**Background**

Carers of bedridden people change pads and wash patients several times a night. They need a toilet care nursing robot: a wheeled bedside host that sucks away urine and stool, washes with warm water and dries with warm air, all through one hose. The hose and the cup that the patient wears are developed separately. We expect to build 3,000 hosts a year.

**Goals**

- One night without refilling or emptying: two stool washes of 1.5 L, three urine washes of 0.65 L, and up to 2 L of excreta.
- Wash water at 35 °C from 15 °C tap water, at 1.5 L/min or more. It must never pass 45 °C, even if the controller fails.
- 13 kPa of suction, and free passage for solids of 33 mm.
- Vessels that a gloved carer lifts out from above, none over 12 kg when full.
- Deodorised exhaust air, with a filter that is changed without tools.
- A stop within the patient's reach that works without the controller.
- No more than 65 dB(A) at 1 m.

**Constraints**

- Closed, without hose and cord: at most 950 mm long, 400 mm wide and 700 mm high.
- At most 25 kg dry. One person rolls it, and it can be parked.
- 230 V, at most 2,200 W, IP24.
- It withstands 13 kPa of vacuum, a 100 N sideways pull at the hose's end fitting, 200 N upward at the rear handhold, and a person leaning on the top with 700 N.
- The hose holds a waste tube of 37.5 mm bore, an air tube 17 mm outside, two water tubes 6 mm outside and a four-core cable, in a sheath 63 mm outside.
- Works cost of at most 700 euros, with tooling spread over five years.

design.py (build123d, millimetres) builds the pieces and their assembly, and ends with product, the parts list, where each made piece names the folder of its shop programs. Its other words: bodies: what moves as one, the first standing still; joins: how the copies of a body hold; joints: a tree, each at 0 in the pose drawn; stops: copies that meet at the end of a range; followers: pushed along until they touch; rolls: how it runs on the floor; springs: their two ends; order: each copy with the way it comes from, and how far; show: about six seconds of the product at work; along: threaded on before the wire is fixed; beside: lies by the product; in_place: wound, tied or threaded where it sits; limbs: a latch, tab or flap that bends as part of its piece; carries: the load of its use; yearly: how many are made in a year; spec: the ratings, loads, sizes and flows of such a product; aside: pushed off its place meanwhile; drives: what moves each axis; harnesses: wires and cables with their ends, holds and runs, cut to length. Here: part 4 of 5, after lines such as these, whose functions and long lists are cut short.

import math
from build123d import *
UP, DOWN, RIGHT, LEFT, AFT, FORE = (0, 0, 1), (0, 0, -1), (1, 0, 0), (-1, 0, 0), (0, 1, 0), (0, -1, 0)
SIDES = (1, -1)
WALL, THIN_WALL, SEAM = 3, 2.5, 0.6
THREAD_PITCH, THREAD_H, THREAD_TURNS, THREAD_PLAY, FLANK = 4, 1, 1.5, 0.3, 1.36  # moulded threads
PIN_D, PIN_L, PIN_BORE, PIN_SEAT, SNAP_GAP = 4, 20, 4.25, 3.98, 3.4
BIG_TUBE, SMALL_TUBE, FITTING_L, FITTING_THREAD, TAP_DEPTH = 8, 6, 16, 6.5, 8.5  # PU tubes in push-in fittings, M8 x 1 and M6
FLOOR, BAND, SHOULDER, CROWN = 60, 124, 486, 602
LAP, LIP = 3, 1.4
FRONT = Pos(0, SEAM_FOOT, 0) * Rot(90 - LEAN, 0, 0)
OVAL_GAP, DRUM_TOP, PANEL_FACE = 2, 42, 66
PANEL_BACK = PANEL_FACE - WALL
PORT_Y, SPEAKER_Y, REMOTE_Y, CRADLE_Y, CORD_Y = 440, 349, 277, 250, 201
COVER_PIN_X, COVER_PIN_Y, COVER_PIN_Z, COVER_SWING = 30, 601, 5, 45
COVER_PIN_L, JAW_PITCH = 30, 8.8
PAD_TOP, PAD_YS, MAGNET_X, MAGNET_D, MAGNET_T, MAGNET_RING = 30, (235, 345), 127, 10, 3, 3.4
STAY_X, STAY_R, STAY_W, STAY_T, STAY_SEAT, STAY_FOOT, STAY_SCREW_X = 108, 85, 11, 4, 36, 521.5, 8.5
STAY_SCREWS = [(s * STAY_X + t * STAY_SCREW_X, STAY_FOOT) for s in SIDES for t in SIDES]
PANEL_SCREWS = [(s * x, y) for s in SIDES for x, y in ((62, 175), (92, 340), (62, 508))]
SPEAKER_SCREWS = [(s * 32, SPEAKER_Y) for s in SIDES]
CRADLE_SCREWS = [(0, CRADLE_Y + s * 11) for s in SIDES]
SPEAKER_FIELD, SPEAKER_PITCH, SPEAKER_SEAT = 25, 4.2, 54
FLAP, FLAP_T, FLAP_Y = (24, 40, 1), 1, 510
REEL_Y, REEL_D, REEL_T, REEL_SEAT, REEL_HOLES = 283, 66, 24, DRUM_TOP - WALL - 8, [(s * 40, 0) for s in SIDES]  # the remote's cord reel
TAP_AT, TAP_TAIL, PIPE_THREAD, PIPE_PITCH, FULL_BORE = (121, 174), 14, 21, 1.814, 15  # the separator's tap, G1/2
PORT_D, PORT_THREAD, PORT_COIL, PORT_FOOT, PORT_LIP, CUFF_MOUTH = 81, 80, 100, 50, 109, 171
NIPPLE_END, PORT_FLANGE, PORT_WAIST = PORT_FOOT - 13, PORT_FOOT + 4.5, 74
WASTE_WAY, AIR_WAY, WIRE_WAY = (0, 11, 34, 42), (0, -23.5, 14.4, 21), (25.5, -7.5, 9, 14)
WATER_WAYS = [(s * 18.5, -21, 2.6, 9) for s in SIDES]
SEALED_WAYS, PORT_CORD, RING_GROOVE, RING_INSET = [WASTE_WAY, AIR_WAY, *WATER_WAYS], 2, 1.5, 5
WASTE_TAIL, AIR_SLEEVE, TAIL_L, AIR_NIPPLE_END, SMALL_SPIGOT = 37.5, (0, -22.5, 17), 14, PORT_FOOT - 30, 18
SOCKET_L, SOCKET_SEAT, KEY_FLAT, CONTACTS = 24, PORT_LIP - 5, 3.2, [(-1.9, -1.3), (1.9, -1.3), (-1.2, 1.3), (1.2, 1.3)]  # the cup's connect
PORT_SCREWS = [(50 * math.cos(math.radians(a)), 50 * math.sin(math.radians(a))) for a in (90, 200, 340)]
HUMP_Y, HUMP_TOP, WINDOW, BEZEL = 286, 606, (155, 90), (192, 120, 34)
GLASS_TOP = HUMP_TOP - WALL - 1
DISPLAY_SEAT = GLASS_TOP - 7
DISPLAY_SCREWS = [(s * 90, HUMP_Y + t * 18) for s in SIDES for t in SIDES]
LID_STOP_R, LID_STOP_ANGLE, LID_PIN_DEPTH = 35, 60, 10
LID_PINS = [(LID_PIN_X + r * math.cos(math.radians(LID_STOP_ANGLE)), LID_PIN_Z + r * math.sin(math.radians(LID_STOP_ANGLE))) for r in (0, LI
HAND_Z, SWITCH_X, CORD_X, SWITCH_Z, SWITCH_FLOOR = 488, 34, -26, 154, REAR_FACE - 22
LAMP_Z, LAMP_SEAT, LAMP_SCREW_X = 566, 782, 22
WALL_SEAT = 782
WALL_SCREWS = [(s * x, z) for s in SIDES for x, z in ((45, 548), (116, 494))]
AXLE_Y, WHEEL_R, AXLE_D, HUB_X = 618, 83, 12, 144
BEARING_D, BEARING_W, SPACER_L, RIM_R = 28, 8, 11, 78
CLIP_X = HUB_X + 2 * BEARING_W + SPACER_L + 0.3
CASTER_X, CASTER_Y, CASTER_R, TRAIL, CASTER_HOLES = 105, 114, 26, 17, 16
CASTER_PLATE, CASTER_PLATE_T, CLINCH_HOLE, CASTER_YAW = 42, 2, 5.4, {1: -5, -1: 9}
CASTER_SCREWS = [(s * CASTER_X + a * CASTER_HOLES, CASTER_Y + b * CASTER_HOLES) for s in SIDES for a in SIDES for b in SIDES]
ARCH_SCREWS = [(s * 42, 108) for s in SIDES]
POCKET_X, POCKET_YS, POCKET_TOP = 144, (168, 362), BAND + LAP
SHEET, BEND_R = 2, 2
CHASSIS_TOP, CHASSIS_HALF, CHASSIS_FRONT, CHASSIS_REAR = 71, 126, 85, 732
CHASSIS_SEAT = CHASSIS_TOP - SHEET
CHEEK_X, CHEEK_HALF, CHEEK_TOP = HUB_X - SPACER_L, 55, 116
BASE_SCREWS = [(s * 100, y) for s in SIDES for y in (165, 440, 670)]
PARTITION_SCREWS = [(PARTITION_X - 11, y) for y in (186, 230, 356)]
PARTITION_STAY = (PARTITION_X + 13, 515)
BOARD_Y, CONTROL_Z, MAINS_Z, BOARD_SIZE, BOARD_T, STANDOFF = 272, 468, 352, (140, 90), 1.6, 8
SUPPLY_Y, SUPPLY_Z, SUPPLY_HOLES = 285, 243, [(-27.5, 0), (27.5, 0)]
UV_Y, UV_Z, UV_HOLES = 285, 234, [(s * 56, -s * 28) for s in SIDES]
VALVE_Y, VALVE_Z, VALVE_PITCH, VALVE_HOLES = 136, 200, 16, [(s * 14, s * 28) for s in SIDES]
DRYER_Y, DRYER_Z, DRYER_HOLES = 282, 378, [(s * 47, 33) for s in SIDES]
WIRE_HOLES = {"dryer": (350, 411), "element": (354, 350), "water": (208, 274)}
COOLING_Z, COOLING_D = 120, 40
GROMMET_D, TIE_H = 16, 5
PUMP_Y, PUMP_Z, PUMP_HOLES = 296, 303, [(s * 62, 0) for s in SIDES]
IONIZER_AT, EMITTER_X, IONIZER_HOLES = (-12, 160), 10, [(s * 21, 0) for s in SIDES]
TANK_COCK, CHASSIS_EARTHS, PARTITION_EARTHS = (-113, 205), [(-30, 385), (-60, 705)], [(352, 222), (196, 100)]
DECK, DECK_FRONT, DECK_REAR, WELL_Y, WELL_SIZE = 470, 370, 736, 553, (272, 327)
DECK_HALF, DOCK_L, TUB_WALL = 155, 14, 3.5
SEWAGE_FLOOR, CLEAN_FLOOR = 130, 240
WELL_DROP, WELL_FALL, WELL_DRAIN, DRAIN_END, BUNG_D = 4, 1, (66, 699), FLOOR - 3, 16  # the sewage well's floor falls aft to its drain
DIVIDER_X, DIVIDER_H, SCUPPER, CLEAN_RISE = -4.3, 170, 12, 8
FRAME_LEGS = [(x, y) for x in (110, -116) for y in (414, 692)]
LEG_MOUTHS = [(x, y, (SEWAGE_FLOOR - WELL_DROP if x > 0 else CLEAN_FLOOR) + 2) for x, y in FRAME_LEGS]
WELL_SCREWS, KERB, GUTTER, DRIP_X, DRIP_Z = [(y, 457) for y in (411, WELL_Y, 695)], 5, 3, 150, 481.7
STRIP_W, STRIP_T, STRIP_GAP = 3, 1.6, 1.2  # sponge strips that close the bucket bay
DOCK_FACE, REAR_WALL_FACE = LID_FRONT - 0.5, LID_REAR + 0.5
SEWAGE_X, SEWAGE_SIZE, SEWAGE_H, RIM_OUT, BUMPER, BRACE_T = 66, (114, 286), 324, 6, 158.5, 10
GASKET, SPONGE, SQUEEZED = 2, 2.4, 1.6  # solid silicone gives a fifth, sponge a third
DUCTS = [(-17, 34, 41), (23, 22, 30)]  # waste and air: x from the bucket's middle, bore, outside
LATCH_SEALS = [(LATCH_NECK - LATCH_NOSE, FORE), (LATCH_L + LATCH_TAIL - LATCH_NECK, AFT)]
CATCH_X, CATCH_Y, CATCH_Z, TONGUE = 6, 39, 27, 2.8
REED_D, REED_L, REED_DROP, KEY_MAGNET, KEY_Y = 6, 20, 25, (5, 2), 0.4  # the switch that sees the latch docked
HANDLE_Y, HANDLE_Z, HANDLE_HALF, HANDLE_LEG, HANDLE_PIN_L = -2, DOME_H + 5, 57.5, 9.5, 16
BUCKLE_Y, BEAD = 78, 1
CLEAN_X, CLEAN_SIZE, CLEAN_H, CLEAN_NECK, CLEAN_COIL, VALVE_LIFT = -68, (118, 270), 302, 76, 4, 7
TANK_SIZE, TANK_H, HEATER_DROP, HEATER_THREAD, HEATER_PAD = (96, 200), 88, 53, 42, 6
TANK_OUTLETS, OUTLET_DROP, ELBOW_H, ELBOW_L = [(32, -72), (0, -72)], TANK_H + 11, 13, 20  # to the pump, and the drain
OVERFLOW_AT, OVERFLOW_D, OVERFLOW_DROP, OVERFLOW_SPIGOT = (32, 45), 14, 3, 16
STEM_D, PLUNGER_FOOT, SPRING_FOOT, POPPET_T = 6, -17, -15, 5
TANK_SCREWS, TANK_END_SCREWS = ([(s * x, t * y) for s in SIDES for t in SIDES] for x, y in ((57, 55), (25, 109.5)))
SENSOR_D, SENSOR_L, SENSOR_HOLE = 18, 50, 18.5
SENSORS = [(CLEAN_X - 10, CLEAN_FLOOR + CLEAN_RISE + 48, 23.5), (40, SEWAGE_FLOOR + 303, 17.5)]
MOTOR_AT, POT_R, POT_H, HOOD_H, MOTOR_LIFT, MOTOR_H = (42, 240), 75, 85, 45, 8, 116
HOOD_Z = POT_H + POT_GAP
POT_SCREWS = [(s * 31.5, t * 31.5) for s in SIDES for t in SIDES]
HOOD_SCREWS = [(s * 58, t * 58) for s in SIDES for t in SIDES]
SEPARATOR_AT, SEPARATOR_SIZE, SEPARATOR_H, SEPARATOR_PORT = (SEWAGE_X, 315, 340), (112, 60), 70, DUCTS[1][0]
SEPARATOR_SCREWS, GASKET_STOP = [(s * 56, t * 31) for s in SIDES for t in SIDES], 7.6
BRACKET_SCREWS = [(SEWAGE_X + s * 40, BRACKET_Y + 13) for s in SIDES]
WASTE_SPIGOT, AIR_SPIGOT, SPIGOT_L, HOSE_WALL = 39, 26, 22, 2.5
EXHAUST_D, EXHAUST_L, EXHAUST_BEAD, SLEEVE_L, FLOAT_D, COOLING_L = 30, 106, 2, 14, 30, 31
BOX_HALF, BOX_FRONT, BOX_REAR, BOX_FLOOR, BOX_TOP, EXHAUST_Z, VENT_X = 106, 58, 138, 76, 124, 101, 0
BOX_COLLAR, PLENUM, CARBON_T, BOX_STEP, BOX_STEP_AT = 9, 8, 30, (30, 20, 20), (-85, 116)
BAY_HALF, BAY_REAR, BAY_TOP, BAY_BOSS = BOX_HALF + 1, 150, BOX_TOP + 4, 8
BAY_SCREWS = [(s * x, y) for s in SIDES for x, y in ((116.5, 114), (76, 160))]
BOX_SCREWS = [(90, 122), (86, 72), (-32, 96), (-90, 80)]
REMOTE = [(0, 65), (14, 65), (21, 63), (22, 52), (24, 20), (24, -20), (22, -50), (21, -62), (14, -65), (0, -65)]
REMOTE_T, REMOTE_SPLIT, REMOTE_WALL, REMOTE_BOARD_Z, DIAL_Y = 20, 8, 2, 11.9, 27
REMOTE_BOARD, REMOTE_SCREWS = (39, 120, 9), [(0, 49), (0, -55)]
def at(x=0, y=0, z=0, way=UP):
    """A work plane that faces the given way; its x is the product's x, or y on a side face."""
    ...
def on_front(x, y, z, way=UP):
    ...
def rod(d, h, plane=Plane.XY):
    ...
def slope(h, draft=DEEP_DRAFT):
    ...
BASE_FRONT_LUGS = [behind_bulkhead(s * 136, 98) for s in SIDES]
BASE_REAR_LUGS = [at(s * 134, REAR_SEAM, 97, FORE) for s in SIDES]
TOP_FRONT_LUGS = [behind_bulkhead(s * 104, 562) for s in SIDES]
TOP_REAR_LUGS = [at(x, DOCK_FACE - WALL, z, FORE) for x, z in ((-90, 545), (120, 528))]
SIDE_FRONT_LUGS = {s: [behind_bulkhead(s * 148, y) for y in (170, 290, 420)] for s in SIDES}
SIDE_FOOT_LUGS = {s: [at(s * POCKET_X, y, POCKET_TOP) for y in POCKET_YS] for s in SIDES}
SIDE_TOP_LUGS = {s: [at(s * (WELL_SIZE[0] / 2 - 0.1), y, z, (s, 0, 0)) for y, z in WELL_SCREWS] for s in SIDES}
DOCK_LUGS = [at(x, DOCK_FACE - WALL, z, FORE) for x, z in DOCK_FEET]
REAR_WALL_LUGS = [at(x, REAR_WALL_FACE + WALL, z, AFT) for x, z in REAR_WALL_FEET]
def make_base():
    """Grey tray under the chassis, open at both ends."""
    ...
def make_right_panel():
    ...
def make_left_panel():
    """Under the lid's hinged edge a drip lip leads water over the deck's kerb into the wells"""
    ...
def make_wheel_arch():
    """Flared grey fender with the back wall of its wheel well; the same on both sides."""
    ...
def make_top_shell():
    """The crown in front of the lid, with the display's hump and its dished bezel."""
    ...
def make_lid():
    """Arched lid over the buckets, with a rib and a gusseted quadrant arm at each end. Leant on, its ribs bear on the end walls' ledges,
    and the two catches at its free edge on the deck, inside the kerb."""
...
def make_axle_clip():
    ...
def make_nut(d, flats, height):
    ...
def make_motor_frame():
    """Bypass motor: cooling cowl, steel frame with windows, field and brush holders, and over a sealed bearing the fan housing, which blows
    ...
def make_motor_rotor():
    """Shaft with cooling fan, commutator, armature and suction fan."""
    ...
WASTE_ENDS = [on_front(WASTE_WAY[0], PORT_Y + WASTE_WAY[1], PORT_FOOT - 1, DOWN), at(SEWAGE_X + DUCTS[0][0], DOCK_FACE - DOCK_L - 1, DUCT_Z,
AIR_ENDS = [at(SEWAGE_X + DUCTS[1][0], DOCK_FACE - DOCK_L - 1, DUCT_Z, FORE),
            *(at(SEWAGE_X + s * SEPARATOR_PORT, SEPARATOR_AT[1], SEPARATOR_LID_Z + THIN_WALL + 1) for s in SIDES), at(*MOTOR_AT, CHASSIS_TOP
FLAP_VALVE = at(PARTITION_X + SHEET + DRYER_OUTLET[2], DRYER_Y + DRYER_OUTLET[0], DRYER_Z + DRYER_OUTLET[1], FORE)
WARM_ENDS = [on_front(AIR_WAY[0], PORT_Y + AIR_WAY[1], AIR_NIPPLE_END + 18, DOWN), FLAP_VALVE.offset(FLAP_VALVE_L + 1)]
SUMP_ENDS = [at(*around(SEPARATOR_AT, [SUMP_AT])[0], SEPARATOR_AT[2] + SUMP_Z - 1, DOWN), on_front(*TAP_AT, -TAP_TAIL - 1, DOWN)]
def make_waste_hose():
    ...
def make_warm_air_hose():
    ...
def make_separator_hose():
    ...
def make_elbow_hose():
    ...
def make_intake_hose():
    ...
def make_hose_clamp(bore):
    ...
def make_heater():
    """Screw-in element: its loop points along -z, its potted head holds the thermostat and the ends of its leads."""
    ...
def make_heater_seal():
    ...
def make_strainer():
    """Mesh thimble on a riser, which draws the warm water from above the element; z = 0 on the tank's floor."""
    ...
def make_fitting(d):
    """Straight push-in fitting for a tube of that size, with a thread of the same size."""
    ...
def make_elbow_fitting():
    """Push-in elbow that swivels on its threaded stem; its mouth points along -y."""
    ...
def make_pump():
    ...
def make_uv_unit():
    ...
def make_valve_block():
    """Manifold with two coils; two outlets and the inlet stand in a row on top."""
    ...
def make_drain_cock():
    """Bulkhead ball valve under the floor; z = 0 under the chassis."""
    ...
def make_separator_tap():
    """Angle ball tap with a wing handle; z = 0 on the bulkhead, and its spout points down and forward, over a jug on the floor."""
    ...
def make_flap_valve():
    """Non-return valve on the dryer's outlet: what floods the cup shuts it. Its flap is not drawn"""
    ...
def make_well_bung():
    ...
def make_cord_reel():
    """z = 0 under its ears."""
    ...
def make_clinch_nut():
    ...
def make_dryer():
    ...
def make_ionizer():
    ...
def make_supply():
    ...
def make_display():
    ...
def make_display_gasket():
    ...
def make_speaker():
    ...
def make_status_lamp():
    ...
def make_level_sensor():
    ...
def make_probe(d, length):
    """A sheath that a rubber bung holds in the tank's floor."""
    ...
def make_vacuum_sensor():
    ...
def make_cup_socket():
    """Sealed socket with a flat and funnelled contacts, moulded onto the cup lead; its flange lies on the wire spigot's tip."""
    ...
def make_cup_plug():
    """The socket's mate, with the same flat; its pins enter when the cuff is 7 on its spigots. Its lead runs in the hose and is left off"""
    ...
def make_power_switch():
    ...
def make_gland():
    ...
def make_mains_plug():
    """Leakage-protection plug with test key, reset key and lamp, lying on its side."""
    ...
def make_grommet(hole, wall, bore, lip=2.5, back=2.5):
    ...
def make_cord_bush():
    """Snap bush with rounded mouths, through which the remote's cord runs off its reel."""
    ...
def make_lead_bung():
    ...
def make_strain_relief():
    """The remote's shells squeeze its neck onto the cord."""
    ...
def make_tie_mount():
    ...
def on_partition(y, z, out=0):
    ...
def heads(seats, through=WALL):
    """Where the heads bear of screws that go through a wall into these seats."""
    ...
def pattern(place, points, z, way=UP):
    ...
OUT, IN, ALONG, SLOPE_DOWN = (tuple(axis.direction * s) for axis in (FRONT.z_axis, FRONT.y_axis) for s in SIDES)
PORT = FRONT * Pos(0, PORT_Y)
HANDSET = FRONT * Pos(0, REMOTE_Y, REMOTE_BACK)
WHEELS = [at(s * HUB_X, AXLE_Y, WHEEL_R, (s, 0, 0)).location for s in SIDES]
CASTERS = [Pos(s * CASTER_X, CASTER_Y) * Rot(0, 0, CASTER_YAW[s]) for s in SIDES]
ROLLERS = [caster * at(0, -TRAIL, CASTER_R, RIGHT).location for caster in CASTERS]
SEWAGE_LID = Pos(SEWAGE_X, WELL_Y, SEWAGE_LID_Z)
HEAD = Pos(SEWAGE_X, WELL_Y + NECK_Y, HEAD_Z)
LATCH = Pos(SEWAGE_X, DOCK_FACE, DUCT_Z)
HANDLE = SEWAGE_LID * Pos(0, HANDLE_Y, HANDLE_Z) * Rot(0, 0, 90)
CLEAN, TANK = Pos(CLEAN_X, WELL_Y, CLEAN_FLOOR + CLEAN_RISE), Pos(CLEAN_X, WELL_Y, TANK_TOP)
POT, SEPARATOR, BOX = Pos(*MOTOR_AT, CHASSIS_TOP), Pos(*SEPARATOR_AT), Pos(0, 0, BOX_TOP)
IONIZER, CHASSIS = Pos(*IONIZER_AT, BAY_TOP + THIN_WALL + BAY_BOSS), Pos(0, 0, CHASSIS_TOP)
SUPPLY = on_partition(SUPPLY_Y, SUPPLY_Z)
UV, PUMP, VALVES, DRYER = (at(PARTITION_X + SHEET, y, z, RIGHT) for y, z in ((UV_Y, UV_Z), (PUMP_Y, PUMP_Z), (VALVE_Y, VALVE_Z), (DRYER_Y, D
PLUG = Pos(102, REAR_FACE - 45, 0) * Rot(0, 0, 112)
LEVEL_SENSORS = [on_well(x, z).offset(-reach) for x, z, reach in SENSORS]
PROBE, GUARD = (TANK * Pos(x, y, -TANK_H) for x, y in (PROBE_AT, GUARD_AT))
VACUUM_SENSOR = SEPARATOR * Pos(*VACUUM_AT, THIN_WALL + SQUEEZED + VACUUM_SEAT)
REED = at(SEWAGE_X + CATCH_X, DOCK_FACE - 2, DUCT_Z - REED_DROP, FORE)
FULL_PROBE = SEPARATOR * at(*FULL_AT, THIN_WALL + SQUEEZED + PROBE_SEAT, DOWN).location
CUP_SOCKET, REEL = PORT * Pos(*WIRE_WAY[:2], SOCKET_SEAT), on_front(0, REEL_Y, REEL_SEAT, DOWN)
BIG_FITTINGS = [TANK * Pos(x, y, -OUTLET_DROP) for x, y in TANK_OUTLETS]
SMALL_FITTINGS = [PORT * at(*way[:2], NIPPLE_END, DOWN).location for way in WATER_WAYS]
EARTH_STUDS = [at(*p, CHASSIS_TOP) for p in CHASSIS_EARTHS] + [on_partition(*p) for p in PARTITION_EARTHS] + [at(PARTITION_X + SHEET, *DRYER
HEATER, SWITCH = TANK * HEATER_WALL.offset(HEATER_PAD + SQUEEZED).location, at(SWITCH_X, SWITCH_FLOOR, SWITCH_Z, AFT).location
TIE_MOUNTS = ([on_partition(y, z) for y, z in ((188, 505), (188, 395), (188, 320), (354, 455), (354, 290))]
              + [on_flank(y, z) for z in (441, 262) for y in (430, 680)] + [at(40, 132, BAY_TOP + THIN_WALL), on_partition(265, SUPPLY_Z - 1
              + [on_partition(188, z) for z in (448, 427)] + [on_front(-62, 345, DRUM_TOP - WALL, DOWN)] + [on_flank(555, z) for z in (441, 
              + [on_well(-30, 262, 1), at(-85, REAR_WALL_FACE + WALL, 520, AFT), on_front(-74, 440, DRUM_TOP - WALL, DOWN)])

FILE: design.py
SCREWS = {
    "Shell screw": {
        "tank": pattern(CLEAN, TANK_SCREWS, -CLEAN_RISE), "hood": pattern(POT, HOOD_SCREWS, HOOD_Z + WALL),
        "separator": pattern(SEPARATOR, SEPARATOR_SCREWS, 2 * THIN_WALL + SQUEEZED),
        "dock wall": heads(DOCK_LUGS), "rear wall": heads(REAR_WALL_LUGS), "top shell": heads(TOP_REAR_LUGS),
        "rear cover": heads([at(x, WALL_SEAT, z, AFT) for x, z in WALL_SCREWS] + BASE_REAR_LUGS),
        "port": pattern(PORT, PORT_SCREWS, PORT_FOOT, DOWN), "cradle": pattern(FRONT, CRADLE_SCREWS, PANEL_BACK, DOWN),
        "panel": pattern(FRONT, PANEL_SCREWS, DRUM_TOP - WALL, DOWN), "bulkhead": heads(BASE_FRONT_LUGS + TOP_FRONT_LUGS),
        "sides": heads([seat for s in SIDES for seat in SIDE_FRONT_LUGS[s] + SIDE_FOOT_LUGS[s]]) + heads(SIDE_TOP_LUGS[1] + SIDE_TOP_LUGS[-1], TUB_WALL + 0.05),
        "button": pattern(LATCH, [(CATCH_X, CATCH_Y)], CATCH_Z + TONGUE), "stays": pattern(FRONT, STAY_SCREWS, STAY_SEAT - STAY_T, DOWN)},
    "Chassis screw": {
        "base": pattern(CHASSIS, BASE_SCREWS, -SHEET - WALL, DOWN), "pot": pattern(POT, POT_SCREWS, THIN_WALL),
        "bay": pattern(CHASSIS, BAY_SCREWS, WALL) + pattern(IONIZER, IONIZER_HOLES, WALL), "bracket": pattern(CHASSIS, BRACKET_SCREWS, SHEET),
        "frame": pattern(CHASSIS, FRAME_LEGS, WALL), "reel": pattern(REEL, REEL_HOLES, WALL),
        "partition": pattern(CHASSIS, PARTITION_SCREWS, SHEET) + [at(PARTITION_STAY[0], DOCK_FACE, PARTITION_STAY[1], AFT).location],
        "wall units": [place for item, holes in ((UV, UV_HOLES), (PUMP, PUMP_HOLES), (VALVES, VALVE_HOLES), (DRYER, DRYER_HOLES)) for place in pattern(item, holes, WALL)],
        "arches": [at(s * (CHEEK_X + WALL), AXLE_Y + y, z, (s, 0, 0)).location for s in SIDES for y, z in ARCH_SCREWS]},
    "Small screw": {
        "display": pattern(Pos(), DISPLAY_SCREWS, DISPLAY_SEAT - BOARD_T, DOWN), "speaker": pattern(FRONT, SPEAKER_SCREWS, SPEAKER_SEAT - 1.5, DOWN),
        "lamp": [at(s * LAMP_SCREW_X, LAMP_SEAT - BOARD_T, LAMP_Z, FORE).location for s in SIDES]},
}


def places(kind):
    return [place for group in SCREWS[kind].values() for place in group]


def copies(name, *numbers):
    return [f"{name}-{n}" for n in numbers]


def every(name, count):
    return copies(name, *range(1, count + 1))


def put(names, way=UP, travel=60):
    names = [names] if isinstance(names, str) else names
    return {"put": [n if n[0] == "@" or n[-1].isdigit() else f"{n}-1" for n in names], "from": list(way), "travel": travel}


def screwed(name, place, way, travel):
    """A piece that is pushed up to a moulded thread and turned home."""
    return {"put": [f"{name}-1"], "path": [[d * v for v in way] for d in (3 * THREAD_PITCH, travel)], "lead": THREAD_PITCH, "at": list(place.position)}


def hooked(name, s):
    """A side panel's tongue is pushed up into the top shell, and its foot swung in."""
    return {"put": [f"{name}-1"], "turn": {"at": [s * POCKET_X, 0, SHOULDER + LAP], "axis": [0, -s, 0], "angle": 4}, "path": [[0, 0, -LAP - 2], [s * 60, 0, 0]]}


def fasten(group):
    """The steps that drive a group of screws, one for each way they come from."""
    steps = {}
    for kind, groups in SCREWS.items():
        for n, (name, place) in enumerate(((name, place) for name in groups for place in groups[name]), 1):
            if name == group:
                steps.setdefault(tuple(round(v, 5) + 0 for v in place.z_axis.direction), []).append(f"{kind}-{n}")
    return [put(names, way, 80) for way, names in steps.items()]


def group(name, first, *steps):
    return {"group": name, "steps": [{"put": [f"{first}-1" if not first[-1].isdigit() else first]}, *steps]}


# ---- Wires and small hoses


def socket(board, reference, **more):
    return {"board": f"{board} board-1", "ref": reference, **more}


def end(copy, by, place, **more):
    return {"on": copy if copy[-1].isdigit() else f"{copy}-1", "by": by, "at": list(place.origin), "out": list(place.z_dir), "row": list(place.x_dir), **more}


def local(frame, x, y, z, way=UP):
    return Plane((frame if isinstance(frame, Location) else frame.location) * at(x, y, z, way).location)


def held(place, **how):
    return {**how, "at": list(place.origin), "along": list(place.z_dir)}


def tie(k, along, bundle):
    return {"tie": f"Tie mount-{k}", "at": list(TIE_MOUNTS[k - 1].offset(TIE_H + bundle / 2 + 0.3).origin), "along": list(along)}


def earth(k, way):
    return {"on": f"Earth stud-{k}", "by": "ring M4", "at": list(EARTH_STUDS[k - 1].origin), "out": list(way), "row": list(EARTH_STUDS[k - 1].z_dir)}


def front_points(*points):
    return [list(on_front(*p).origin) for p in points]


def lead(name, after, a, b, way, wires=(), cable=None, cover=None):
    """A harness with two ends: way lists lengths, points and holds between them, and wires their net, pins, size and amps."""
    holds = {f"hold {k}": step for k, step in enumerate(way) if isinstance(step, dict)}
    via = ["a", *(f"hold {k}" if isinstance(step, dict) else step for k, step in enumerate(way)), "b"]
    return {"name": name, "after": after, "ends": {"a": a, "b": b}, "holds": holds, "runs": [{"via": via, "cover": cover} if cover else via],
            "wires": [[net, f"a.{first}", f"b.{second}", size, amps] for net, first, second, size, amps in wires],
            "cables": [{**cable, "from": "a", "to": "b"}] if cable else []}


def mains_pair(live, size, amps, pins=(1, 2)):
    return [(live, pins[0], 1, f"{size} mm2 brown", amps), ("N", pins[1], 2, f"{size} mm2 blue", amps)]


def serial(name, amps, supply="+5V"):
    return [[net, str(k), str(k), colour, load] for k, (net, colour, load)
            in enumerate(((supply, "red", amps), (f"{name}_TX", "white", 0.01), (f"{name}_RX", "green", 0.01), ("GND", "black", amps)), 1)]


def tubing(name, after, size, a, b, *way):
    """Water tubes lock in push-in fittings, and grip the barbed tail of the drain cock; each is drawn up to the mouth"""
    return lead(name, after, end(a[0], "fitting", a[1]), end(b[0], "fitting", b[1]), way, cable={"kind": f"PU hose {size} mm", "d": size})


def fitting(k):
    return f"Tube fitting-{k}", local(BIG_FITTINGS[k - 1], 0, -ELBOW_L, -ELBOW_H, FORE)


def terminal(k):
    """The supply's screw terminals from the front: +V, -V, earth, N, L."""
    return local(SUPPLY, 9.5 * k - 23, -42, 16)


BOARDS_IN, FRONT_ON, REAR_ON = "Board screw-8", fasten("bulkhead")[-1]["put"][-1], fasten("rear cover")[-1]["put"][-1]
SENSOR_NETS = ("CLEAN_LOW", "SEWAGE_FULL", "TANK_LOW")
STOP_CORE = ["STOP", "5", "5", "yellow", 0.01]
REMOTE_CABLE = {"kind": "5x0.08 white cable", "d": 3, "cores": serial("REMOTE", 0.04, "REMOTE_5V") + [STOP_CORE]}

HARNESSES = [
    # The cord runs about 2 m outside the gland; 260 mm of it are drawn
    {"name": "Mains cord", "after": REAR_ON,
     "ends": {"plug": end("Mains plug", "mould", local(PLUG, 56, 0, 21, RIGHT)), "strip": held(at(CORD_X, SWITCH_FLOOR - 16, SWITCH_Z, FORE), by="strip"),
              "switch": end("Power switch", "spade 6.3", local(SWITCH, 0, 8, -20, DOWN), pitch=11), "earth": earth(2, AFT)},
     "holds": {"gland": held(at(CORD_X, SWITCH_FLOOR + 12, SWITCH_Z, FORE), by="Cord gland-1")},
     "runs": [["plug", 260, [70, 862, 48], [22, 868, 125], "gland", 28, "strip"], {"via": ["strip", 92, "switch"], "cover": "sleeve"}, ["strip", 150, [-40, 745, 120], "earth"]],
     "cables": [{"kind": "3x1.5 white cable", "d": 7.8, "from": "plug", "to": "strip",
                 "cores": [["L_IN", "1", "1", "brown", 9.6], ["N_IN", "2", "2", "blue", 9.6], ["PE", "3", "3", "green-yellow", 0]]}],
     "wires": [["L_IN", "strip.1", "switch.1", "1.5 mm2 brown", 9.6], ["N_IN", "strip.2", "switch.2", "1.5 mm2 blue", 9.6], ["PE", "strip.3", "earth.1", "1.5 mm2 green-yellow"]]},
    lead("Mains feed", REAR_ON, socket("Mains", "J1"), end("Power switch", "spade 6.3", local(SWITCH, 0, -8, -20, DOWN), pitch=11),
         [175, [-135, 360, 290], tie(8, AFT, 6), 127, tie(17, AFT, 6), 127, tie(9, AFT, 6), 150, [-125, 724, 262], tie(18, RIGHT, 6), 150], mains_pair("L", 1.5, 9.6, (3, 1)), cover="ties"),
    lead("Heater lead", BOARDS_IN, socket("Mains", "J2"), end("Water heater", "lead", local(HEATER, 0, 9, 24)),
         [90, tie(5, DOWN, 6), 140], mains_pair("HEATER", 1.5, 7.8), cover="ties"),
    lead("Heater earth", BOARDS_IN, end("Water heater", "lead", local(HEATER, 11, -7, 24)), earth(1, AFT), [150], [("PE", 1, 1, "1.5 mm2 green-yellow", 0)]),
    lead("Supply lead", BOARDS_IN, socket("Mains", "J5", keyed="white housing"), end("Power supply", "ferrule", terminal(3.5), pitch=9.5, row=FORE), [110], mains_pair("L_AUX", 0.5, 0.4)),
    lead("Supply earth", BOARDS_IN, end("Power supply", "ferrule", terminal(2)), earth(3, UP), [135], [("PE", 1, 1, "0.75 mm2 green-yellow", 0)]),
    lead("Motor lead", BOARDS_IN, socket("Mains", "J3", keyed="red housing"),
         end("Suction motor", "lead", local(POT, -43, 0, COOLING_Z - CHASSIS_TOP + 6, LEFT)),
         [135, [-118, 280, 290], tie(11, DOWN, 5), 205, [-100, 250, 165], [-75, 240, 126], [-35, 240, 126]], mains_pair("MOTOR", 0.75, 2.8), cover="twisted"),
    lead("Motor earth", BOARDS_IN, end("Suction motor", "lead", local(POT, -43, 0, COOLING_Z - CHASSIS_TOP - 6, LEFT)), earth(4, AFT),
         [120, [-35, 240, 114], [-55, 238, 114]], [("PE", 1, 1, "0.75 mm2 green-yellow", 0)]),
    lead("Dryer element lead", BOARDS_IN, socket("Mains", "J4", keyed="blue housing", fitted_in_place=True), end("Dryer", "lead", local(DRYER, 33, -18.9, 16, RIGHT)),
         [200, [-105, 300, 345], *([x, *WIRE_HOLES["element"]] for x in (-60, -32))], mains_pair("PTC", 0.5, 0.45), cover="twisted"),
    lead("Dryer earth", BOARDS_IN, end("Dryer", "lead", local(DRYER, -33, -18.9, 16, LEFT)), earth(5, AFT), [60], [("PE", 1, 1, "0.75 mm2 green-yellow", 0)]),
    lead("Dryer fan lead", BOARDS_IN, socket("Control", "J5", fitted_in_place=True), end("Dryer", "lead", local(DRYER, 38, 0, 20, RIGHT)),
         [130, *([x, *WIRE_HOLES["dryer"]] for x in (-60, -32))],
         [("+24V", 1, 1, "AWG24 red", 0.42), ("FAN", 2, 2, "AWG24 black", 0.42), ("AIR_NTC", 4, 3, "AWG26 white", 0.01), ("GND", 5, 4, "AWG26 white", 0.01)]),
    lead("Board link", BOARDS_IN, socket("Control", "J2"), socket("Mains", "J6"), [65],
         [(net, k, k, "AWG26 red" if k == 1 else "AWG26 grey", 0.04) for k, net in enumerate(("+24V", "HEATER_ON", "PTC_ON", "FIRE", "ZERO", "GND", "RUN"), 1)]),
    {"name": "24 V loom", "after": BOARDS_IN,
     "ends": {"inlet": socket("Control", "J1"), "loads": socket("Control", "J3", fitted_in_place=True), "supply": end("Power supply", "ferrule", terminal(0.5), pitch=9.5),
              "valves": end("Solenoid valves", "lead", local(VALVES, 12, 0, 56)), "uv": end("UV sterilizer", "lead", local(UV, -20, 0, 42.5)),
              "pump": end("Water pump", "lead", local(PUMP, -27, 0, 44)), "ions": end("Ionizer", "lead", local(IONIZER, 8, -7, 10, FORE))},
     "holds": {"upper": tie(2, DOWN, 7), "lower": tie(3, DOWN, 7), "floor": tie(10, LEFT, 3),
               "fork": held(at(-112, 205, 290, DOWN)), "wet": held(at(8, *WIRE_HOLES["water"], RIGHT))},
     "runs": [["inlet", 70, "upper"], ["loads", 95, "upper"], {"via": ["upper", 77, "lower", 82, "fork"], "cover": "tape"},
              {"via": ["fork", 130, *([x, *WIRE_HOLES["water"]] for x in (-60, -32)), "wet"], "cover": "tape"},
              ["fork", 90, "supply"], ["wet", 115, "valves"], ["wet", 80, "uv"], ["wet", 80, "pump"], ["wet", 200, [60, 150, 215], "floor", 60, "ions"]],
     "wires": [["VIN", "supply.1", "inlet.1", "AWG20 red", 3], ["GND", "supply.2", "inlet.2", "AWG20 black", 3],
               ["GUARDED", "loads.1", "pump.1", "AWG22 red", 0.85], ["PUMP", "loads.2", "pump.2", "AWG22 black", 0.85],
               ["+24V", "loads.3", "uv.1", "AWG24 red", 0.25], ["UV", "loads.4", "uv.2", "AWG24 violet", 0.25],
               ["GUARDED", "loads.5", "valves.1", "AWG24 red", 0.34], ["FLUSH", "loads.6", "valves.2", "AWG24 yellow", 0.17], ["WASH", "loads.7", "valves.3", "AWG24 orange", 0.17],
               ["+24V", "loads.8", "ions.1", "AWG24 red", 0.05], ["IONS", "loads.9", "ions.2", "AWG24 grey", 0.05]]},
    {"name": "Sensor loom", "after": REAR_ON,
     "ends": {"board": socket("Control", "J4"), "TANK_LOW": end("Level probe", "lead", local(PROBE, 0, -8, -2, FORE)),
              "guards": socket("Control", "J10"), "scald": end("Scald guard", "lead", local(GUARD, 8, 0, -2, RIGHT)),
              "vacuum": end("Vacuum sensor", "lead", local(VACUUM_SENSOR, 0, 0, 20)), "reed": end("Latch switch", "lead", REED.offset(REED_L)),
              "ntc": end("Water heater", "lead", local(HEATER, -12, -6, 24)), "full": end("Level probe-2", "lead", local(FULL_PROBE, 0, 0, -4, DOWN)),
              "lamp": end("Status lamp", "JST PH 2", at(-35, LAMP_SEAT - BOARD_T, LAMP_Z + 4, FORE)),
              **{net: end(f"Level sensor-{k}", "lead", place.offset(SENSOR_L)) for k, (net, place) in enumerate(zip(SENSOR_NETS, LEVEL_SENSORS), 1)}},
     "holds": {"edge": tie(4, DOWN, 8), "front": tie(6, AFT, 2.6), "middle": tie(16, AFT, 2.6), "rear": tie(7, AFT, 2.6), "wall": tie(19, UP, 2.6),
               "right": held(at(10, 345, 450, RIGHT)), "well": tie(12, DOWN, 6), "fork": held(at(-75, 376, 425, DOWN)), "tank": held(at(-98, 382, 205, DOWN))},
     "runs": [["board", 50, "edge", 50, "fork"], ["guards", 85, "edge"], {"via": ["fork", 110, [-40, 380, 432], "right"], "cover": "tape"},
              ["right", 45, "SEWAGE_FULL"], ["right", 105, "reed"], ["right", 150, [64, 310, 440], "vacuum"], ["right", 135, [62, 340, 420], "full"],
              {"via": ["tank", 210, [-55, 415, 142], [-16, 470, 140], "scald"], "cover": "tape"},
              {"via": ["fork", 120, "well"], "cover": "tape"}, ["well", 90, "CLEAN_LOW"], ["well", 120, "tank"], ["tank", 55, "ntc"],
              ["tank", 150, [-85, 400, 146], "TANK_LOW"], ["fork", 120, [-135, 385, 430], "front", 127, "middle", 127, "rear", 150, [-125, 745, 455], "wall", 120, "lamp"]],
     "wires": [[net, f"board.{3 * k + pin}", f"{sensor}.{pin}", f"AWG26 {colour}", 0.01] for k, sensor in enumerate(SENSOR_NETS)
               for pin, (net, colour) in enumerate((("SENSOR_5V", "brown"), (sensor, "yellow"), ("GND", "blue")), 1)]
              + [["WATER_NTC", "board.10", "ntc.1", "AWG26 white", 0.01], ["GND", "board.11", "ntc.2", "AWG26 white", 0.01],
                 ["+24V", "board.12", "lamp.1", "AWG24 red", 0.02], ["ALARM", "board.13", "lamp.2", "AWG24 black", 0.02],
                 ["RUN", "guards.1", "scald.1", "AWG22 red", 1.2], ["GUARDED", "guards.2", "scald.2", "AWG22 orange", 1.2],
                 ["OUTLET_NTC", "guards.3", "scald.3", "AWG26 white", 0.01], ["GND", "guards.4", "scald.4", "AWG26 white", 0.01],
                 ["SENSOR_5V", "guards.5", "vacuum.1", "AWG26 brown", 0.01], ["VACUUM", "guards.6", "vacuum.2", "AWG26 yellow", 0.01], ["GND", "guards.7", "vacuum.3", "AWG26 blue", 0.01],
                 ["DOCKED", "guards.8", "reed.1", "AWG26 green", 0.01], ["GND", "guards.9", "reed.2", "AWG26 blue", 0.01],
                 ["SENSOR_5V", "guards.10", "full.1", "AWG26 brown", 0.01], ["SEPARATOR_FULL", "guards.11", "full.2", "AWG26 yellow", 0.01], ["GND", "guards.12", "full.3", "AWG26 blue", 0.01]]},
    lead("Display lead", "@top", socket("Control", "J6"), end("Touch display", "JST PH 4", at(-60, HUMP_Y, DISPLAY_SEAT - 8, DOWN)), [140],
         [(net, a, b, f"AWG24 {colour}", amps) for net, a, b, colour, amps in serial("SCREEN", 0.6)]),
    lead("Speaker lead", FRONT_ON, socket("Control", "J7"), end("Speaker", "lead", on_front(-20, SPEAKER_Y, SPEAKER_SEAT - 4.3, DOWN)), [45, tie(1, FORE, 2.6), 150, tie(20, SLOPE_DOWN, 2.6), 120],
         [("SPK+", 1, 1, "AWG26 red", 0.4), ("SPK-", 2, 2, "AWG26 black", 0.4)], cover="twisted"),
    lead("Cup lead", FRONT_ON, socket("Control", "J9", fitted_in_place=True), end("Cup socket", "mould", local(CUP_SOCKET, 0, 0, -SOCKET_L, DOWN)),
         [72, tie(13, FORE, 3.6), 220, [-48, 150, 446], [-20, 152, 480], [20, 152, 480], [38, 140, 440], held(local(PORT, *WIRE_WAY[:2], NIPPLE_END + 3), by="Lead bung-1"), 41],
         cable={"kind": "4x0.14 cable", "d": 3.6, "cores": serial("CUP", 0.05, "CUP_5V")}),
    lead("Reel lead", FRONT_ON, socket("Control", "J8", fitted_in_place=True), end("Cord reel", "lead", local(REEL, -29.4, -15, 9, LEFT)),
         [72, tie(14, FORE, 3), 135, [-56, 135, 405], tie(15, SLOPE_DOWN, 3), 70], cable=REMOTE_CABLE),
    # Another 1.6 m of this cord lie on the reel
    {"name": "Remote cord", "after": "@remote",
     "ends": {"reel": end("Cord reel", "lead", local(REEL, 0, REEL_D / 2, 3, AFT)), "strip": held(local(HANDSET, 0, 60.5, REMOTE_SPLIT, FORE), by="strip"),
              "keys": socket("Remote", "J1", out=IN, after="Remote board-1")},
     "holds": {"relief": held(local(HANDSET, 0, 70, REMOTE_SPLIT, FORE), by="Strain relief-1")},
     "runs": [["reel", 335, *front_points((0, CORD_Y + 12, 40), (0, CORD_Y, PANEL_BACK - 4), (0, CORD_Y, PANEL_FACE + 2), (-14, 208, 81), (-23, 240, 80), (-20, 310, 81), (-5, 362, 80), (0, 382, 92)),
               "relief", 9.5, "strip"], ["strip", 24, "keys"]],
     "cables": [{**REMOTE_CABLE, "from": "reel", "to": "strip"}],
     "wires": [[net, f"strip.{a}", f"keys.{b}", f"AWG28 {colour}", amps] for net, a, b, colour, amps in serial("REMOTE", 0.04, "REMOTE_5V>+5V") + [STOP_CORE]]},
    tubing("Tank tube", BOARDS_IN, BIG_TUBE, fitting(1), ("UV sterilizer", local(UV, 72, 0, 22.5, RIGHT)), 170),
    tubing("Suction tube", BOARDS_IN, BIG_TUBE, ("UV sterilizer", local(UV, -72, 0, 22.5, LEFT)), ("Water pump", local(PUMP, -56, -8, 30, LEFT)), 185, [-16, 170, 264]),
    tubing("Pressure tube", BOARDS_IN, BIG_TUBE, ("Water pump", local(PUMP, -56, 8, 30, LEFT)), ("Solenoid valves", local(VALVES, VALVE_PITCH, 22, 18, AFT)), 165, [-18, 165, 298]),
    tubing("Drain tube", BOARDS_IN, BIG_TUBE, fitting(2), ("Drain cock-1", at(*TANK_COCK, CHASSIS_SEAT + 21)), 295, [-116, 300, 130]),
    *[tubing(f"{name} tube", FRONT_ON, SMALL_TUBE, ("Solenoid valves", local(VALVES, -k * VALVE_PITCH, 22, 18, AFT)), (f"Port fitting-{k + 1}", local(place, 0, 0, FITTING_L)),
             225, [22 - 50 * k, 152, 365]) for k, (name, place) in enumerate(zip(("Flush", "Wash"), SMALL_FITTINGS))],
]

if __name__ == "__main__":
    shell_screw, chassis_screw, small_screw, remote_screw = (make_tapping_screw(*size) for size in ((3.9, 13), (3.9, 9.5), (2.9, 9.5), (2.2, 9.5)))
    caster_screw, board_screw, sunk_screw = make_screw(4, 16, 7.6, 2.2), make_screw(3, 5, 5.6, 2.4), make_sunk_screw()
    arch, hub, tyre, wheel_cap, spacer, clip = make_wheel_arch(), make_wheel_hub(), make_tyre(), make_wheel_cap(), make_wheel_spacer(), make_axle_clip()
    inner_ring, outer_ring = tube(17.1, AXLE_D, BEARING_W), tube(BEARING_D, 17.2, BEARING_W)
    caster_plate, caster_fork, caster_wheels = make_caster_plate(), make_caster_fork(), make_caster_wheels()
    pin, magnet, standoff, buckle = make_pin(COVER_PIN_L, 0.4), unit([rod(MAGNET_D, MAGNET_T)]), tube(4.2, 3, STANDOFF + SHEET), make_buckle()
    waste_clamp, air_clamp, small_clamp = (make_hose_clamp(bore) for bore in (WASTE_SPIGOT, AIR_SPIGOT, SMALL_SPIGOT))
    waste_ring, air_ring, wall_seal, deck_seal, bung = make_waste_ring(), make_air_ring(), make_wall_seal(), make_deck_seal(), make_well_bung()
    big_fitting, small_fitting, level_probe, handle_pin = make_elbow_fitting(), make_fitting(SMALL_TUBE), make_probe(6, 60), make_pin(HANDLE_PIN_L, 0.6)
    ring_z = PORT_LIP + RING_GROOVE / 2
    sensor, tie_mount, grommet = make_level_sensor(), make_tie_mount(), make_grommet(GROMMET_D, SHEET, 11, 2, 2)
    stud, nut, clinch_nut, sensor_nut = unit([rod(4, 12)]), make_nut(4, 7, 5), make_clinch_nut(), make_nut(SENSOR_D, 24, 4)
    stay, knurled_pin, water_ring = make_cover_stay(), make_pin(PIN_L, 0.6), make_o_ring(WATER_WAYS[0][3] - RING_INSET, PORT_CORD)
    bearings = [wheel * Pos(0, 0, z) for wheel in WHEELS for z in (0, BEARING_W + SPACER_L)]

    assembly = Compound(children=[
        Location() * make_base(),  # Base tray-1
        Location() * make_chassis(),  # Chassis plate-1
        Location() * make_right_panel(),  # Right panel-1
        Location() * make_left_panel(),  # Left panel-1
        *[Pos(0, AXLE_Y) * Rot(0, 0, turn) * arch for turn in (0, 180)],  # Wheel arch
        Location() * make_top_shell(),  # Top shell-1
        Pos(0, HUMP_Y, DISPLAY_SEAT) * make_display(),  # Touch display-1
        Pos(0, HUMP_Y, GLASS_TOP) * make_display_gasket(),  # Display gasket-1
        Location() * make_lid(),  # Top lid-1
        Location() * make_lid_grip(),  # Lid grip-1
        *[at(x, y - s * LID_PIN_DEPTH, z, (0, s, 0)).location * knurled_pin for y, s in ((DOCK_FACE, 1), (REAR_WALL_FACE, -1)) for x, z in LID_PINS],  # Knurled pin
        Location() * make_rear_cover(),  # Rear cover-1
        Location() * make_status_lens(),  # Status lens-1
        at(0, LAMP_SEAT, LAMP_Z, FORE).location * make_status_lamp(),  # Status lamp-1
        SWITCH * make_power_switch(),  # Power switch-1
        at(CORD_X, SWITCH_FLOOR, SWITCH_Z, AFT).location * make_gland(),  # Cord gland-1
        at(CORD_X, SWITCH_FLOOR - WALL, SWITCH_Z, FORE).location * make_nut(16, 22, 5),  # Gland nut-1
        PLUG * make_mains_plug(),  # Mains plug-1
        FRONT * make_bulkhead(),  # Bulkhead-1
        FRONT * make_bulkhead_seal(),  # Bulkhead seal-1
        FRONT * make_front_cover(),  # Front cover-1
        *[on_front(s * COVER_PIN_X - COVER_PIN_L / 2, COVER_PIN_Y, COVER_PIN_Z, RIGHT).location * pin for s in SIDES],  # Hinge pin
        *[FRONT * Pos(s * MAGNET_X, PAD_YS[0], z) * magnet for z in (PAD_TOP, PAD_TOP + MAGNET_RING) for s in SIDES],  # Magnet
        *[FRONT * Pos(s * STAY_X, COVER_PIN_Y, COVER_PIN_Z) * stay for s in SIDES],  # Cover stay
        FRONT * make_oval_panel(),  # Oval panel-1
        FRONT * Pos(0, FLAP_Y, PANEL_FACE - FLAP_T) * make_service_flap(),  # Service flap-1
        FRONT * Pos(0, SPEAKER_Y, SPEAKER_SEAT) * make_speaker(),  # Speaker-1
        FRONT * Pos(0, CORD_Y, PANEL_BACK) * make_cord_bush(),  # Cord bush-1
        REEL.location * make_cord_reel(),  # Cord reel-1
        PORT * make_port(),  # Hose port-1
        PORT * Pos(*WIRE_WAY[:2], NIPPLE_END) * make_lead_bung(),  # Lead bung-1
        CUP_SOCKET * make_cup_socket(),  # Cup socket-1
        *[place * small_fitting for place in SMALL_FITTINGS],  # Port fitting
        PORT * Pos(*WASTE_WAY[:2], ring_z) * make_o_ring(WASTE_WAY[3] - RING_INSET, PORT_CORD),  # Port O-ring-1
        PORT * Pos(*AIR_WAY[:2], ring_z) * make_o_ring(AIR_WAY[3] - RING_INSET, PORT_CORD),  # Dryer O-ring-1
        *[PORT * Pos(*way[:2], ring_z) * water_ring for way in WATER_WAYS],  # Water O-ring
        PORT * make_hose_cuff(),  # Hose cuff-1
        PORT * Pos(*WIRE_WAY[:2], PORT_LIP) * make_cup_plug(),  # Cup plug-1
        PORT * make_hose_collar(),  # Hose collar-1
        FRONT * make_cradle(),  # Remote cradle-1
        HANDSET * make_remote_back(),  # Remote back-1
        HANDSET * make_remote_front(),  # Remote front-1
        HANDSET * make_keypad(),  # Keypad-1
        HANDSET * Pos(0, 0, REMOTE_BOARD_Z) * make_remote_board(),  # Remote board-1
        HANDSET * at(0, REMOTE[0][1], REMOTE_SPLIT, AFT).location * make_strain_relief(),  # Strain relief-1
        *[place * remote_screw for place in pattern(HANDSET, REMOTE_SCREWS, REMOTE_BOARD_Z - 3.2, DOWN)],  # Remote screw
        at(0, AXLE_Y, WHEEL_R, RIGHT).location * make_axle(),  # Axle-1
        *[wheel * hub for wheel in WHEELS],  # Wheel hub
        *[wheel * tyre for wheel in WHEELS],  # Tyre
        *[wheel * wheel_cap for wheel in WHEELS],  # Wheel cap
        *[place * inner_ring for place in bearings],  # Bearing inner ring
        *[place * outer_ring for place in bearings],  # Bearing outer ring
        *[wheel * Pos(0, 0, z) * spacer for wheel in WHEELS for z in (-SPACER_L, BEARING_W)],  # Wheel spacer
        *[wheel * Pos(0, 0, CLIP_X - HUB_X) * clip for wheel in WHEELS],  # Axle clip
        *[Pos(s * CASTER_X, CASTER_Y) * caster_plate for s in SIDES],  # Caster plate
        *[caster * caster_fork for caster in CASTERS],  # Caster fork
        *[roller * caster_wheels for roller in ROLLERS],  # Caster wheels

        *[place * caster_screw for place in pattern(Pos(), CASTER_SCREWS, FLOOR - CASTER_PLATE_T, DOWN)],  # Caster screw
        *[place * clinch_nut for place in pattern(CHASSIS, CASTER_SCREWS, 0)],  # Clinch nut
        Location() * make_frame(),  # Inner frame-1
        Location() * make_dock_wall(),  # Dock wall-1
        Location() * make_rear_wall(),  # Rear wall-1
        *[Pos(0, y) * wall_seal for y in (DOCK_FACE - WALL, REAR_WALL_FACE)],  # Wall seal
        *[at(s * (DECK_HALF - 0.07), WELL_Y, DECK + KERB - STRIP_W / 2, (s, 0, 0)).location * deck_seal for s in SIDES],  # Deck seal
        *[Pos(x, y, z) * Rot(0, 0, math.copysign(90, y - WELL_Y) + math.copysign(35, x * (WELL_Y - y))) * bung for x, y, z in LEG_MOUTHS],  # Well bung
        at(*WELL_DRAIN, DRAIN_END, DOWN).location * Rot(0, 0, 90) * bung,  # Well bung-5
        Pos(SEWAGE_X, WELL_Y, SEWAGE_FLOOR) * make_sewage_bucket(),  # Sewage bucket-1
        Pos(SEWAGE_X, WELL_Y, SEWAGE_FLOOR) * make_bucket_brace(),  # Bucket brace-1
        SEWAGE_LID * Pos(0, 0, -SQUEEZED) * make_lid_ring(),  # Lid seal-1
        SEWAGE_LID * make_sewage_lid(),  # Sewage lid-1
        *[SEWAGE_LID * Rot(0, 0, turn) * Pos(SEWAGE_SIZE[0] / 2 + RIM_OUT, s * BUCKLE_Y) * buckle for turn in (0, 180) for s in SIDES],  # Buckle
        HANDLE * make_bucket_handle(),  # Bucket handle-1
        *[HANDLE * at(0, s * HANDLE_HALF, 0, (0, -s, 0)).location * handle_pin for s in SIDES],  # Handle pin
        HEAD * Pos(0, 0, -SQUEEZED) * make_cap_seal(),  # Cap seal-1
        HEAD * make_connecting_head(),  # Connecting head-1
        HEAD * make_sewage_cap(),  # Sewage cap-1
        LATCH * make_latch(),  # Sewage latch-1
        LATCH * Pos(CATCH_X, 0, CATCH_Z) * make_latch_button(),  # Latch button-1
        LATCH * at(CATCH_X, KEY_Y, -REED_DROP, AFT).location * unit([rod(*KEY_MAGNET)]),  # Latch magnet-1
        REED.location * unit([rod(REED_D, REED_L)]),  # Latch switch-1
        *[LATCH * at(DUCTS[0][0], y, 0, way).location * waste_ring for y, way in LATCH_SEALS],  # Waste lip ring
        *[LATCH * at(DUCTS[1][0], y, 0, way).location * air_ring for y, way in LATCH_SEALS],  # Air lip ring
        CLEAN * make_clean_bucket(),  # Clean bucket-1
        CLEAN * make_valve_cap(),  # Valve cap-1
        CLEAN * Pos(0, 0, -SQUEEZED) * make_valve_cap_seal(),  # Valve cap seal-1
        CLEAN * make_valve_plunger(),  # Valve plunger-1
        CLEAN * Pos(0, 0, VALVE_LIFT - SQUEEZED) * make_valve_seal(),  # Valve seal-1
        CLEAN * Pos(0, 0, SPRING_FOOT) * make_valve_spring(),  # Valve spring-1
        CLEAN * make_tank_cover(),  # Tank partition-1
        TANK * make_heating_tank(),  # Heating tank-1
        TANK * make_tank_gasket(),  # Tank gasket-1
        TANK * at(*OVERFLOW_AT, -TANK_H, DOWN).location * make_overflow_tube(),  # Overflow tube-1
        *[place * big_fitting for place in BIG_FITTINGS],  # Tube fitting
        HEATER * make_heater(),  # Water heater-1
        TANK * HEATER_WALL.offset(HEATER_PAD).location * make_heater_seal(),  # Heater seal-1
        TANK * HEATER_WALL.offset(-8).location * make_nut(HEATER_THREAD, 50, 8),  # Heater nut-1
        TANK * Pos(*TANK_OUTLETS[0], THIN_WALL - TANK_H) * make_strainer(),  # Strainer-1
        *[place * level_probe for place in (PROBE, FULL_PROBE)],  # Level probe
        GUARD * make_probe(8, 54),  # Scald guard-1
        Pos(*TANK_COCK, CHASSIS_SEAT) * make_drain_cock(),  # Drain cock-1
        Pos(*TANK_COCK, CHASSIS_TOP) * make_nut(13, 17, 5),  # Drain nut-1
        PUMP.location * make_pump(),  # Water pump-1
        UV.location * make_uv_unit(),  # UV sterilizer-1
        VALVES.location * make_valve_block(),  # Solenoid valves-1
        DRYER.location * make_dryer(),  # Dryer-1
        FLAP_VALVE.location * make_flap_valve(),  # Non-return valve-1
        Location() * make_warm_air_hose(),  # Warm air hose-1
        IONIZER * make_ionizer(),  # Ionizer-1
        POT * make_motor_pot(),  # Motor pot-1
        POT * Pos(0, 0, THIN_WALL) * make_noise_pad(),  # Noise pad-1
        POT * make_foot_mount(),  # Foot mount-1
        POT * Pos(0, 0, MOTOR_LIFT) * make_motor_frame(),  # Suction motor-1
        POT * Pos(0, 0, MOTOR_LIFT) * make_motor_rotor(),  # Suction rotor-1
        POT * Pos(0, 0, MOTOR_LIFT + MOTOR_H) * make_fan_mount(),  # Fan mount-1
        POT * Pos(0, 0, POT_H) * make_pot_seal(),  # Pot seal-1
        POT * Pos(0, 0, HOOD_Z) * make_motor_hood(),  # Motor hood-1
        POT * at(0, EXHAUST_BEAD - EXHAUST_L, EXHAUST_Z - CHASSIS_TOP, AFT).location * make_exhaust_sleeve(),  # Exhaust sleeve-1
        Location() * make_separator_bracket(),  # Separator bracket-1
        SEPARATOR * make_separator_cup(),  # Separator cup-1
        SEPARATOR * Pos(-SEPARATOR_PORT, 0, 2 * THIN_WALL - SEPARATOR_H + FLOAT_D / 2) * unit([Solid.make_sphere(FLOAT_D / 2)]),  # Float ball-1
        SEPARATOR * Pos(0, 0, THIN_WALL) * make_separator_gasket(),  # Separator gasket-1
        SEPARATOR * Pos(0, 0, THIN_WALL + SQUEEZED) * make_separator_lid(),  # Separator lid-1
        VACUUM_SENSOR * make_vacuum_sensor(),  # Vacuum sensor-1
        Location() * make_separator_hose(),  # Separator hose-1
        FRONT * Pos(*TAP_AT) * make_separator_tap(),  # Separator tap-1
        on_front(*TAP_AT, -WALL, DOWN).location * Rot(0, 0, 30) * make_nut(PIPE_THREAD, 26, 6),  # Tap nut-1
        Location() * make_waste_hose(),  # Waste hose-1
        Location() * make_elbow_hose(),  # Elbow hose-1
        Location() * make_intake_hose(),  # Intake hose-1
        *[end.offset(5).location * Rot(0, 0, turn) * waste_clamp for end, turn in zip(WASTE_ENDS, (180, 0))],  # Waste hose clamp
        *[end.offset(5).location * Rot(0, 0, turn) * small_clamp for ends, turn in ((WARM_ENDS, 0), (SUMP_ENDS, -135)) for end in ends],  # Small hose clamp
        *[end.offset(5).location * air_clamp for end in AIR_ENDS],  # Air hose clamp
        BOX * make_deodorizer_box(),  # Deodorizer box-1
        BOX * make_deodorizer_lid(),  # Deodorizer lid-1
        Pos(0, 0, BOX_FLOOR + THIN_WALL + PLENUM) * make_carbon_bed(),  # Carbon block-1
        Location() * make_filter_bay(),  # Filter bay-1
        Plane((VENT_X, BAY_REAR + 0.18, EXHAUST_Z), x_dir=RIGHT, z_dir=(0, -1, -slope(1))).location * make_flue_seal(),  # Flue seal-1
        *[place * sunk_screw for place in pattern(BOX, BOX_SCREWS, THIN_WALL)],  # Deodorizer screw
        *[place * sunk_screw for place in pattern(CLEAN, TANK_END_SCREWS, -CLEAN_RISE)],  # Tank screw
        Location() * make_partition(),  # Partition plate-1
        SUPPLY.location * make_supply(),  # Power supply-1
        on_partition(BOARD_Y, CONTROL_Z, STANDOFF).location * make_control_board(),  # Control board-1
        on_partition(BOARD_Y, MAINS_Z, STANDOFF).location * make_mains_board(),  # Mains board-1
        *[on_partition(y, z, -SHEET).location * standoff for y, z in STANDOFFS],  # Standoff
        *[on_partition(y, z, STANDOFF + BOARD_T).location * board_screw for y, z in STANDOFFS],  # Board screw
        *[place * board_screw for place in pattern(SUPPLY, SUPPLY_HOLES, -SHEET, DOWN)],  # Board screw
        *[on_partition(y, z, -SHEET).location * grommet for y, z in WIRE_HOLES.values()],  # Grommet
        on_partition(MOTOR_AT[1], COOLING_Z, -SHEET).location * make_grommet(COOLING_D, SHEET, COOLING_D - 4),  # Duct grommet-1
        *[place.location * sensor for place in LEVEL_SENSORS],  # Level sensor
        *[on_well(x, z).offset(d).location * sensor_nut for x, z, _ in SENSORS for d in (0, -TUB_WALL - 4)],  # Sensor nut
        *[place.location * tie_mount for place in TIE_MOUNTS],  # Tie mount
        *[place.offset(-SHEET).location * stud for place in EARTH_STUDS],  # Earth stud
        *[place.offset(1).location * nut for place in EARTH_STUDS],  # Earth nut
        *[place * shell_screw for place in places("Shell screw")],  # Shell screw
        *[place * chassis_screw for place in places("Chassis screw")],  # Chassis screw
        *[place * small_screw for place in places("Small screw")],  # Small screw
    ])

WHITE, GREY, DARK, PALE = "#f3f4f6 plastic", "#85888d plastic", "#46484c plastic", "#bfc1c4 plastic"
LATCH_COPIES = ["Sewage latch-1", "Latch button-1", "Latch magnet-1", *every("Waste lip ring", 2), *every("Air lip ring", 2), *fasten("button")[0]["put"]]
CASTER = "twin-wheel swivel caster 52 mm with brake, 35 kg, plate 42 x 42, holes 32 x 32"
MOTOR = "peripheral bypass vacuum motor for wet air 230 V 650 W, 22000 rpm, 13 kPa, with cooling fan, thermal cut-out and suppressor"


def made(folder, material, finish, **more):
    return {"folder": folder, "material": material, "finish": finish, **more}


def bought(name, material, finish, grams, **more):
    return {"bought": name, "material": material, "finish": finish, "grams": grams, **more}


def thread(male, d, pitch, z0, z1, x=0, y=0):
    return {"male": male, "d": d, "pitch": pitch, "from": [x, y, z0], "to": [x, y, z1]}


def joint(name, kind, on, point, axis, **more):
    return {"name": name, "type": kind, "on": on, "moves": name, "at": list(point), "axis": list(axis), **more}


def wheel_steps(k, s):
    way, a, b = (s, 0, 0), 2 * k - 1, 2 * k
    return [group(f"wheel {k}", f"Wheel hub-{k}", {"put": [f"Tyre-{k}"], "in_place": "poured"},  # the tyre is injected over the hub
                  put(copies("Bearing inner ring", a) + copies("Bearing outer ring", a), (-s, 0, 0), 20), put(f"Wheel spacer-{b}", way, 40),
                  put(copies("Bearing inner ring", b) + copies("Bearing outer ring", b), way, 30)),
            put(f"Wheel spacer-{a}", way), put(f"@wheel {k}", way),
            {"put": [f"Axle clip-{k}"], "path": [[0, -20, 0], [s * 20, 0, 0]]}, put(f"Wheel cap-{k}", way, 20)]


product = {
    "name": "Toilet care nursing robot",
    "yearly": 3000,
    "pieces": {
        "Base tray": made("base", "ABS V0", GREY),
        "Right panel": made("right_panel", "ABS V0", WHITE),
        "Left panel": made("left_panel", "ABS V0", WHITE),
        "Wheel arch": made("wheel_arch", "ABS", GREY),
        "Top shell": made("top_shell", "ABS V0", WHITE),
        "Top lid": made("lid", "ABS", WHITE),
        "Lid grip": made("lid_grip", "ABS", DARK),
        "Rear cover": made("rear_cover", "ABS V0", WHITE),
        "Status lens": made("status_lens", "PC", "clear"),
        "Bulkhead": made("bulkhead", "ABS V0", WHITE),
        "Front cover": made("front_cover", "ABS", WHITE),
        "Cover stay": made("cover_stay", "PA6-GF30", PALE),
        "Oval panel": made("oval_panel", "ABS", WHITE),
        "Service flap": made("service_flap", "PVC", WHITE),
        "Hose port": made("port", "PP", WHITE),
        "Hose cuff": made("hose_cuff", "ABS", WHITE, inside="black plastic"),
        "Hose collar": made("hose_collar", "PP", WHITE),
        "Remote cradle": made("cradle", "ABS", WHITE),
        "Remote back": made("remote_back", "ABS", WHITE),
        "Remote front": made("remote_front", "ABS", WHITE),
        "Keypad": made("keypad", "silicone", "#dcdee2 plastic"),
        "Wheel hub": made("wheel_hub", "PP", WHITE),
        "Tyre": made("tyre", "TPE", DARK),
        "Wheel cap": made("wheel_cap", "PP", PALE),
        "Inner frame": made("frame", "ABS V0", PALE),
        "Dock wall": made("dock_wall", "ABS V0", WHITE),
        "Rear wall": made("rear_wall", "ABS V0", WHITE),
        "Sewage bucket": made("sewage_bucket", "PP", GREY),
        "Bucket brace": made("bucket_brace", "PP", GREY),
        "Sewage lid": made("sewage_lid", "PP", PALE),
        "Buckle": made("buckle", "PP", WHITE),
        "Bucket handle": made("bucket_handle", "PA6-GF30", DARK),
        "Connecting head": made("connecting_head", "PP", WHITE),
        "Sewage cap": made("sewage_cap", "PP", DARK),
        "Sewage latch": made("latch", "PP", GREY),
        "Latch button": made("latch_button", "acetal (POM)", DARK),
        "Clean bucket": made("clean_bucket", "HDPE", "#dfe9f0 plastic"),
        "Valve cap": made("valve_cap", "PP", DARK),
        "Valve plunger": made("valve_plunger", "PP", WHITE),
        "Valve spring": made("valve_spring", "stainless steel 304", "stainless steel"),
        "Tank partition": made("tank_cover", "PP", WHITE),
        "Heating tank": made("heating_tank", "PP V0", WHITE),
        "Motor pot": made("motor_pot", "PP V0", DARK),
        "Motor hood": made("motor_hood", "PP V0", DARK),
        "Separator cup": made("separator_cup", "PP", WHITE),
        "Separator lid": made("separator_lid", "PP", GREY),
        "Deodorizer box": made("deodorizer_box", "ABS", PALE),
        "Deodorizer lid": made("deodorizer_lid", "ABS", PALE),
        "Filter bay": made("filter_bay", "ABS V0", PALE),
        "Overflow tube": made("overflow_tube", "silicone", "grey rubber"),
        "Foot mount": made("foot_mount", "rubber EPDM", "black rubber"),
        "Fan mount": made("fan_mount", "rubber EPDM", "black rubber"),
        "Waste lip ring": made("waste_ring", "silicone", "white rubber"),
        "Air lip ring": made("air_ring", "silicone", "white rubber"),
        # The foam of these eight is closed-cell silicone sponge, which a hand can squeeze
        "Exhaust sleeve": made("exhaust_sleeve", "foam", "white rubber"),
        "Lid seal": made("lid_ring", "foam", "white rubber"),
        "Cap seal": made("cap_seal", "foam", "white rubber"),
        "Valve cap seal": made("valve_cap_seal", "foam", "white rubber"),
        "Separator gasket": made("separator_gasket", "foam", "white rubber"),
        "Tank gasket": made("tank_gasket", "foam", "white rubber"),
        "Pot seal": made("pot_seal", "foam", "white rubber"),
        "Flue seal": made("flue_seal", "foam", "white rubber"),
        "Valve seal": made("valve_seal", "silicone", "white rubber"),
        "Heater seal": made("heater_seal", "silicone", "white rubber"),
        "Display gasket": made("display_gasket", "foam", "black rubber"),
        "Noise pad": made("noise_pad", "foam", "black rubber"),
        "Chassis plate": made("chassis", "galvanised steel DX51D", "zinc steel"),
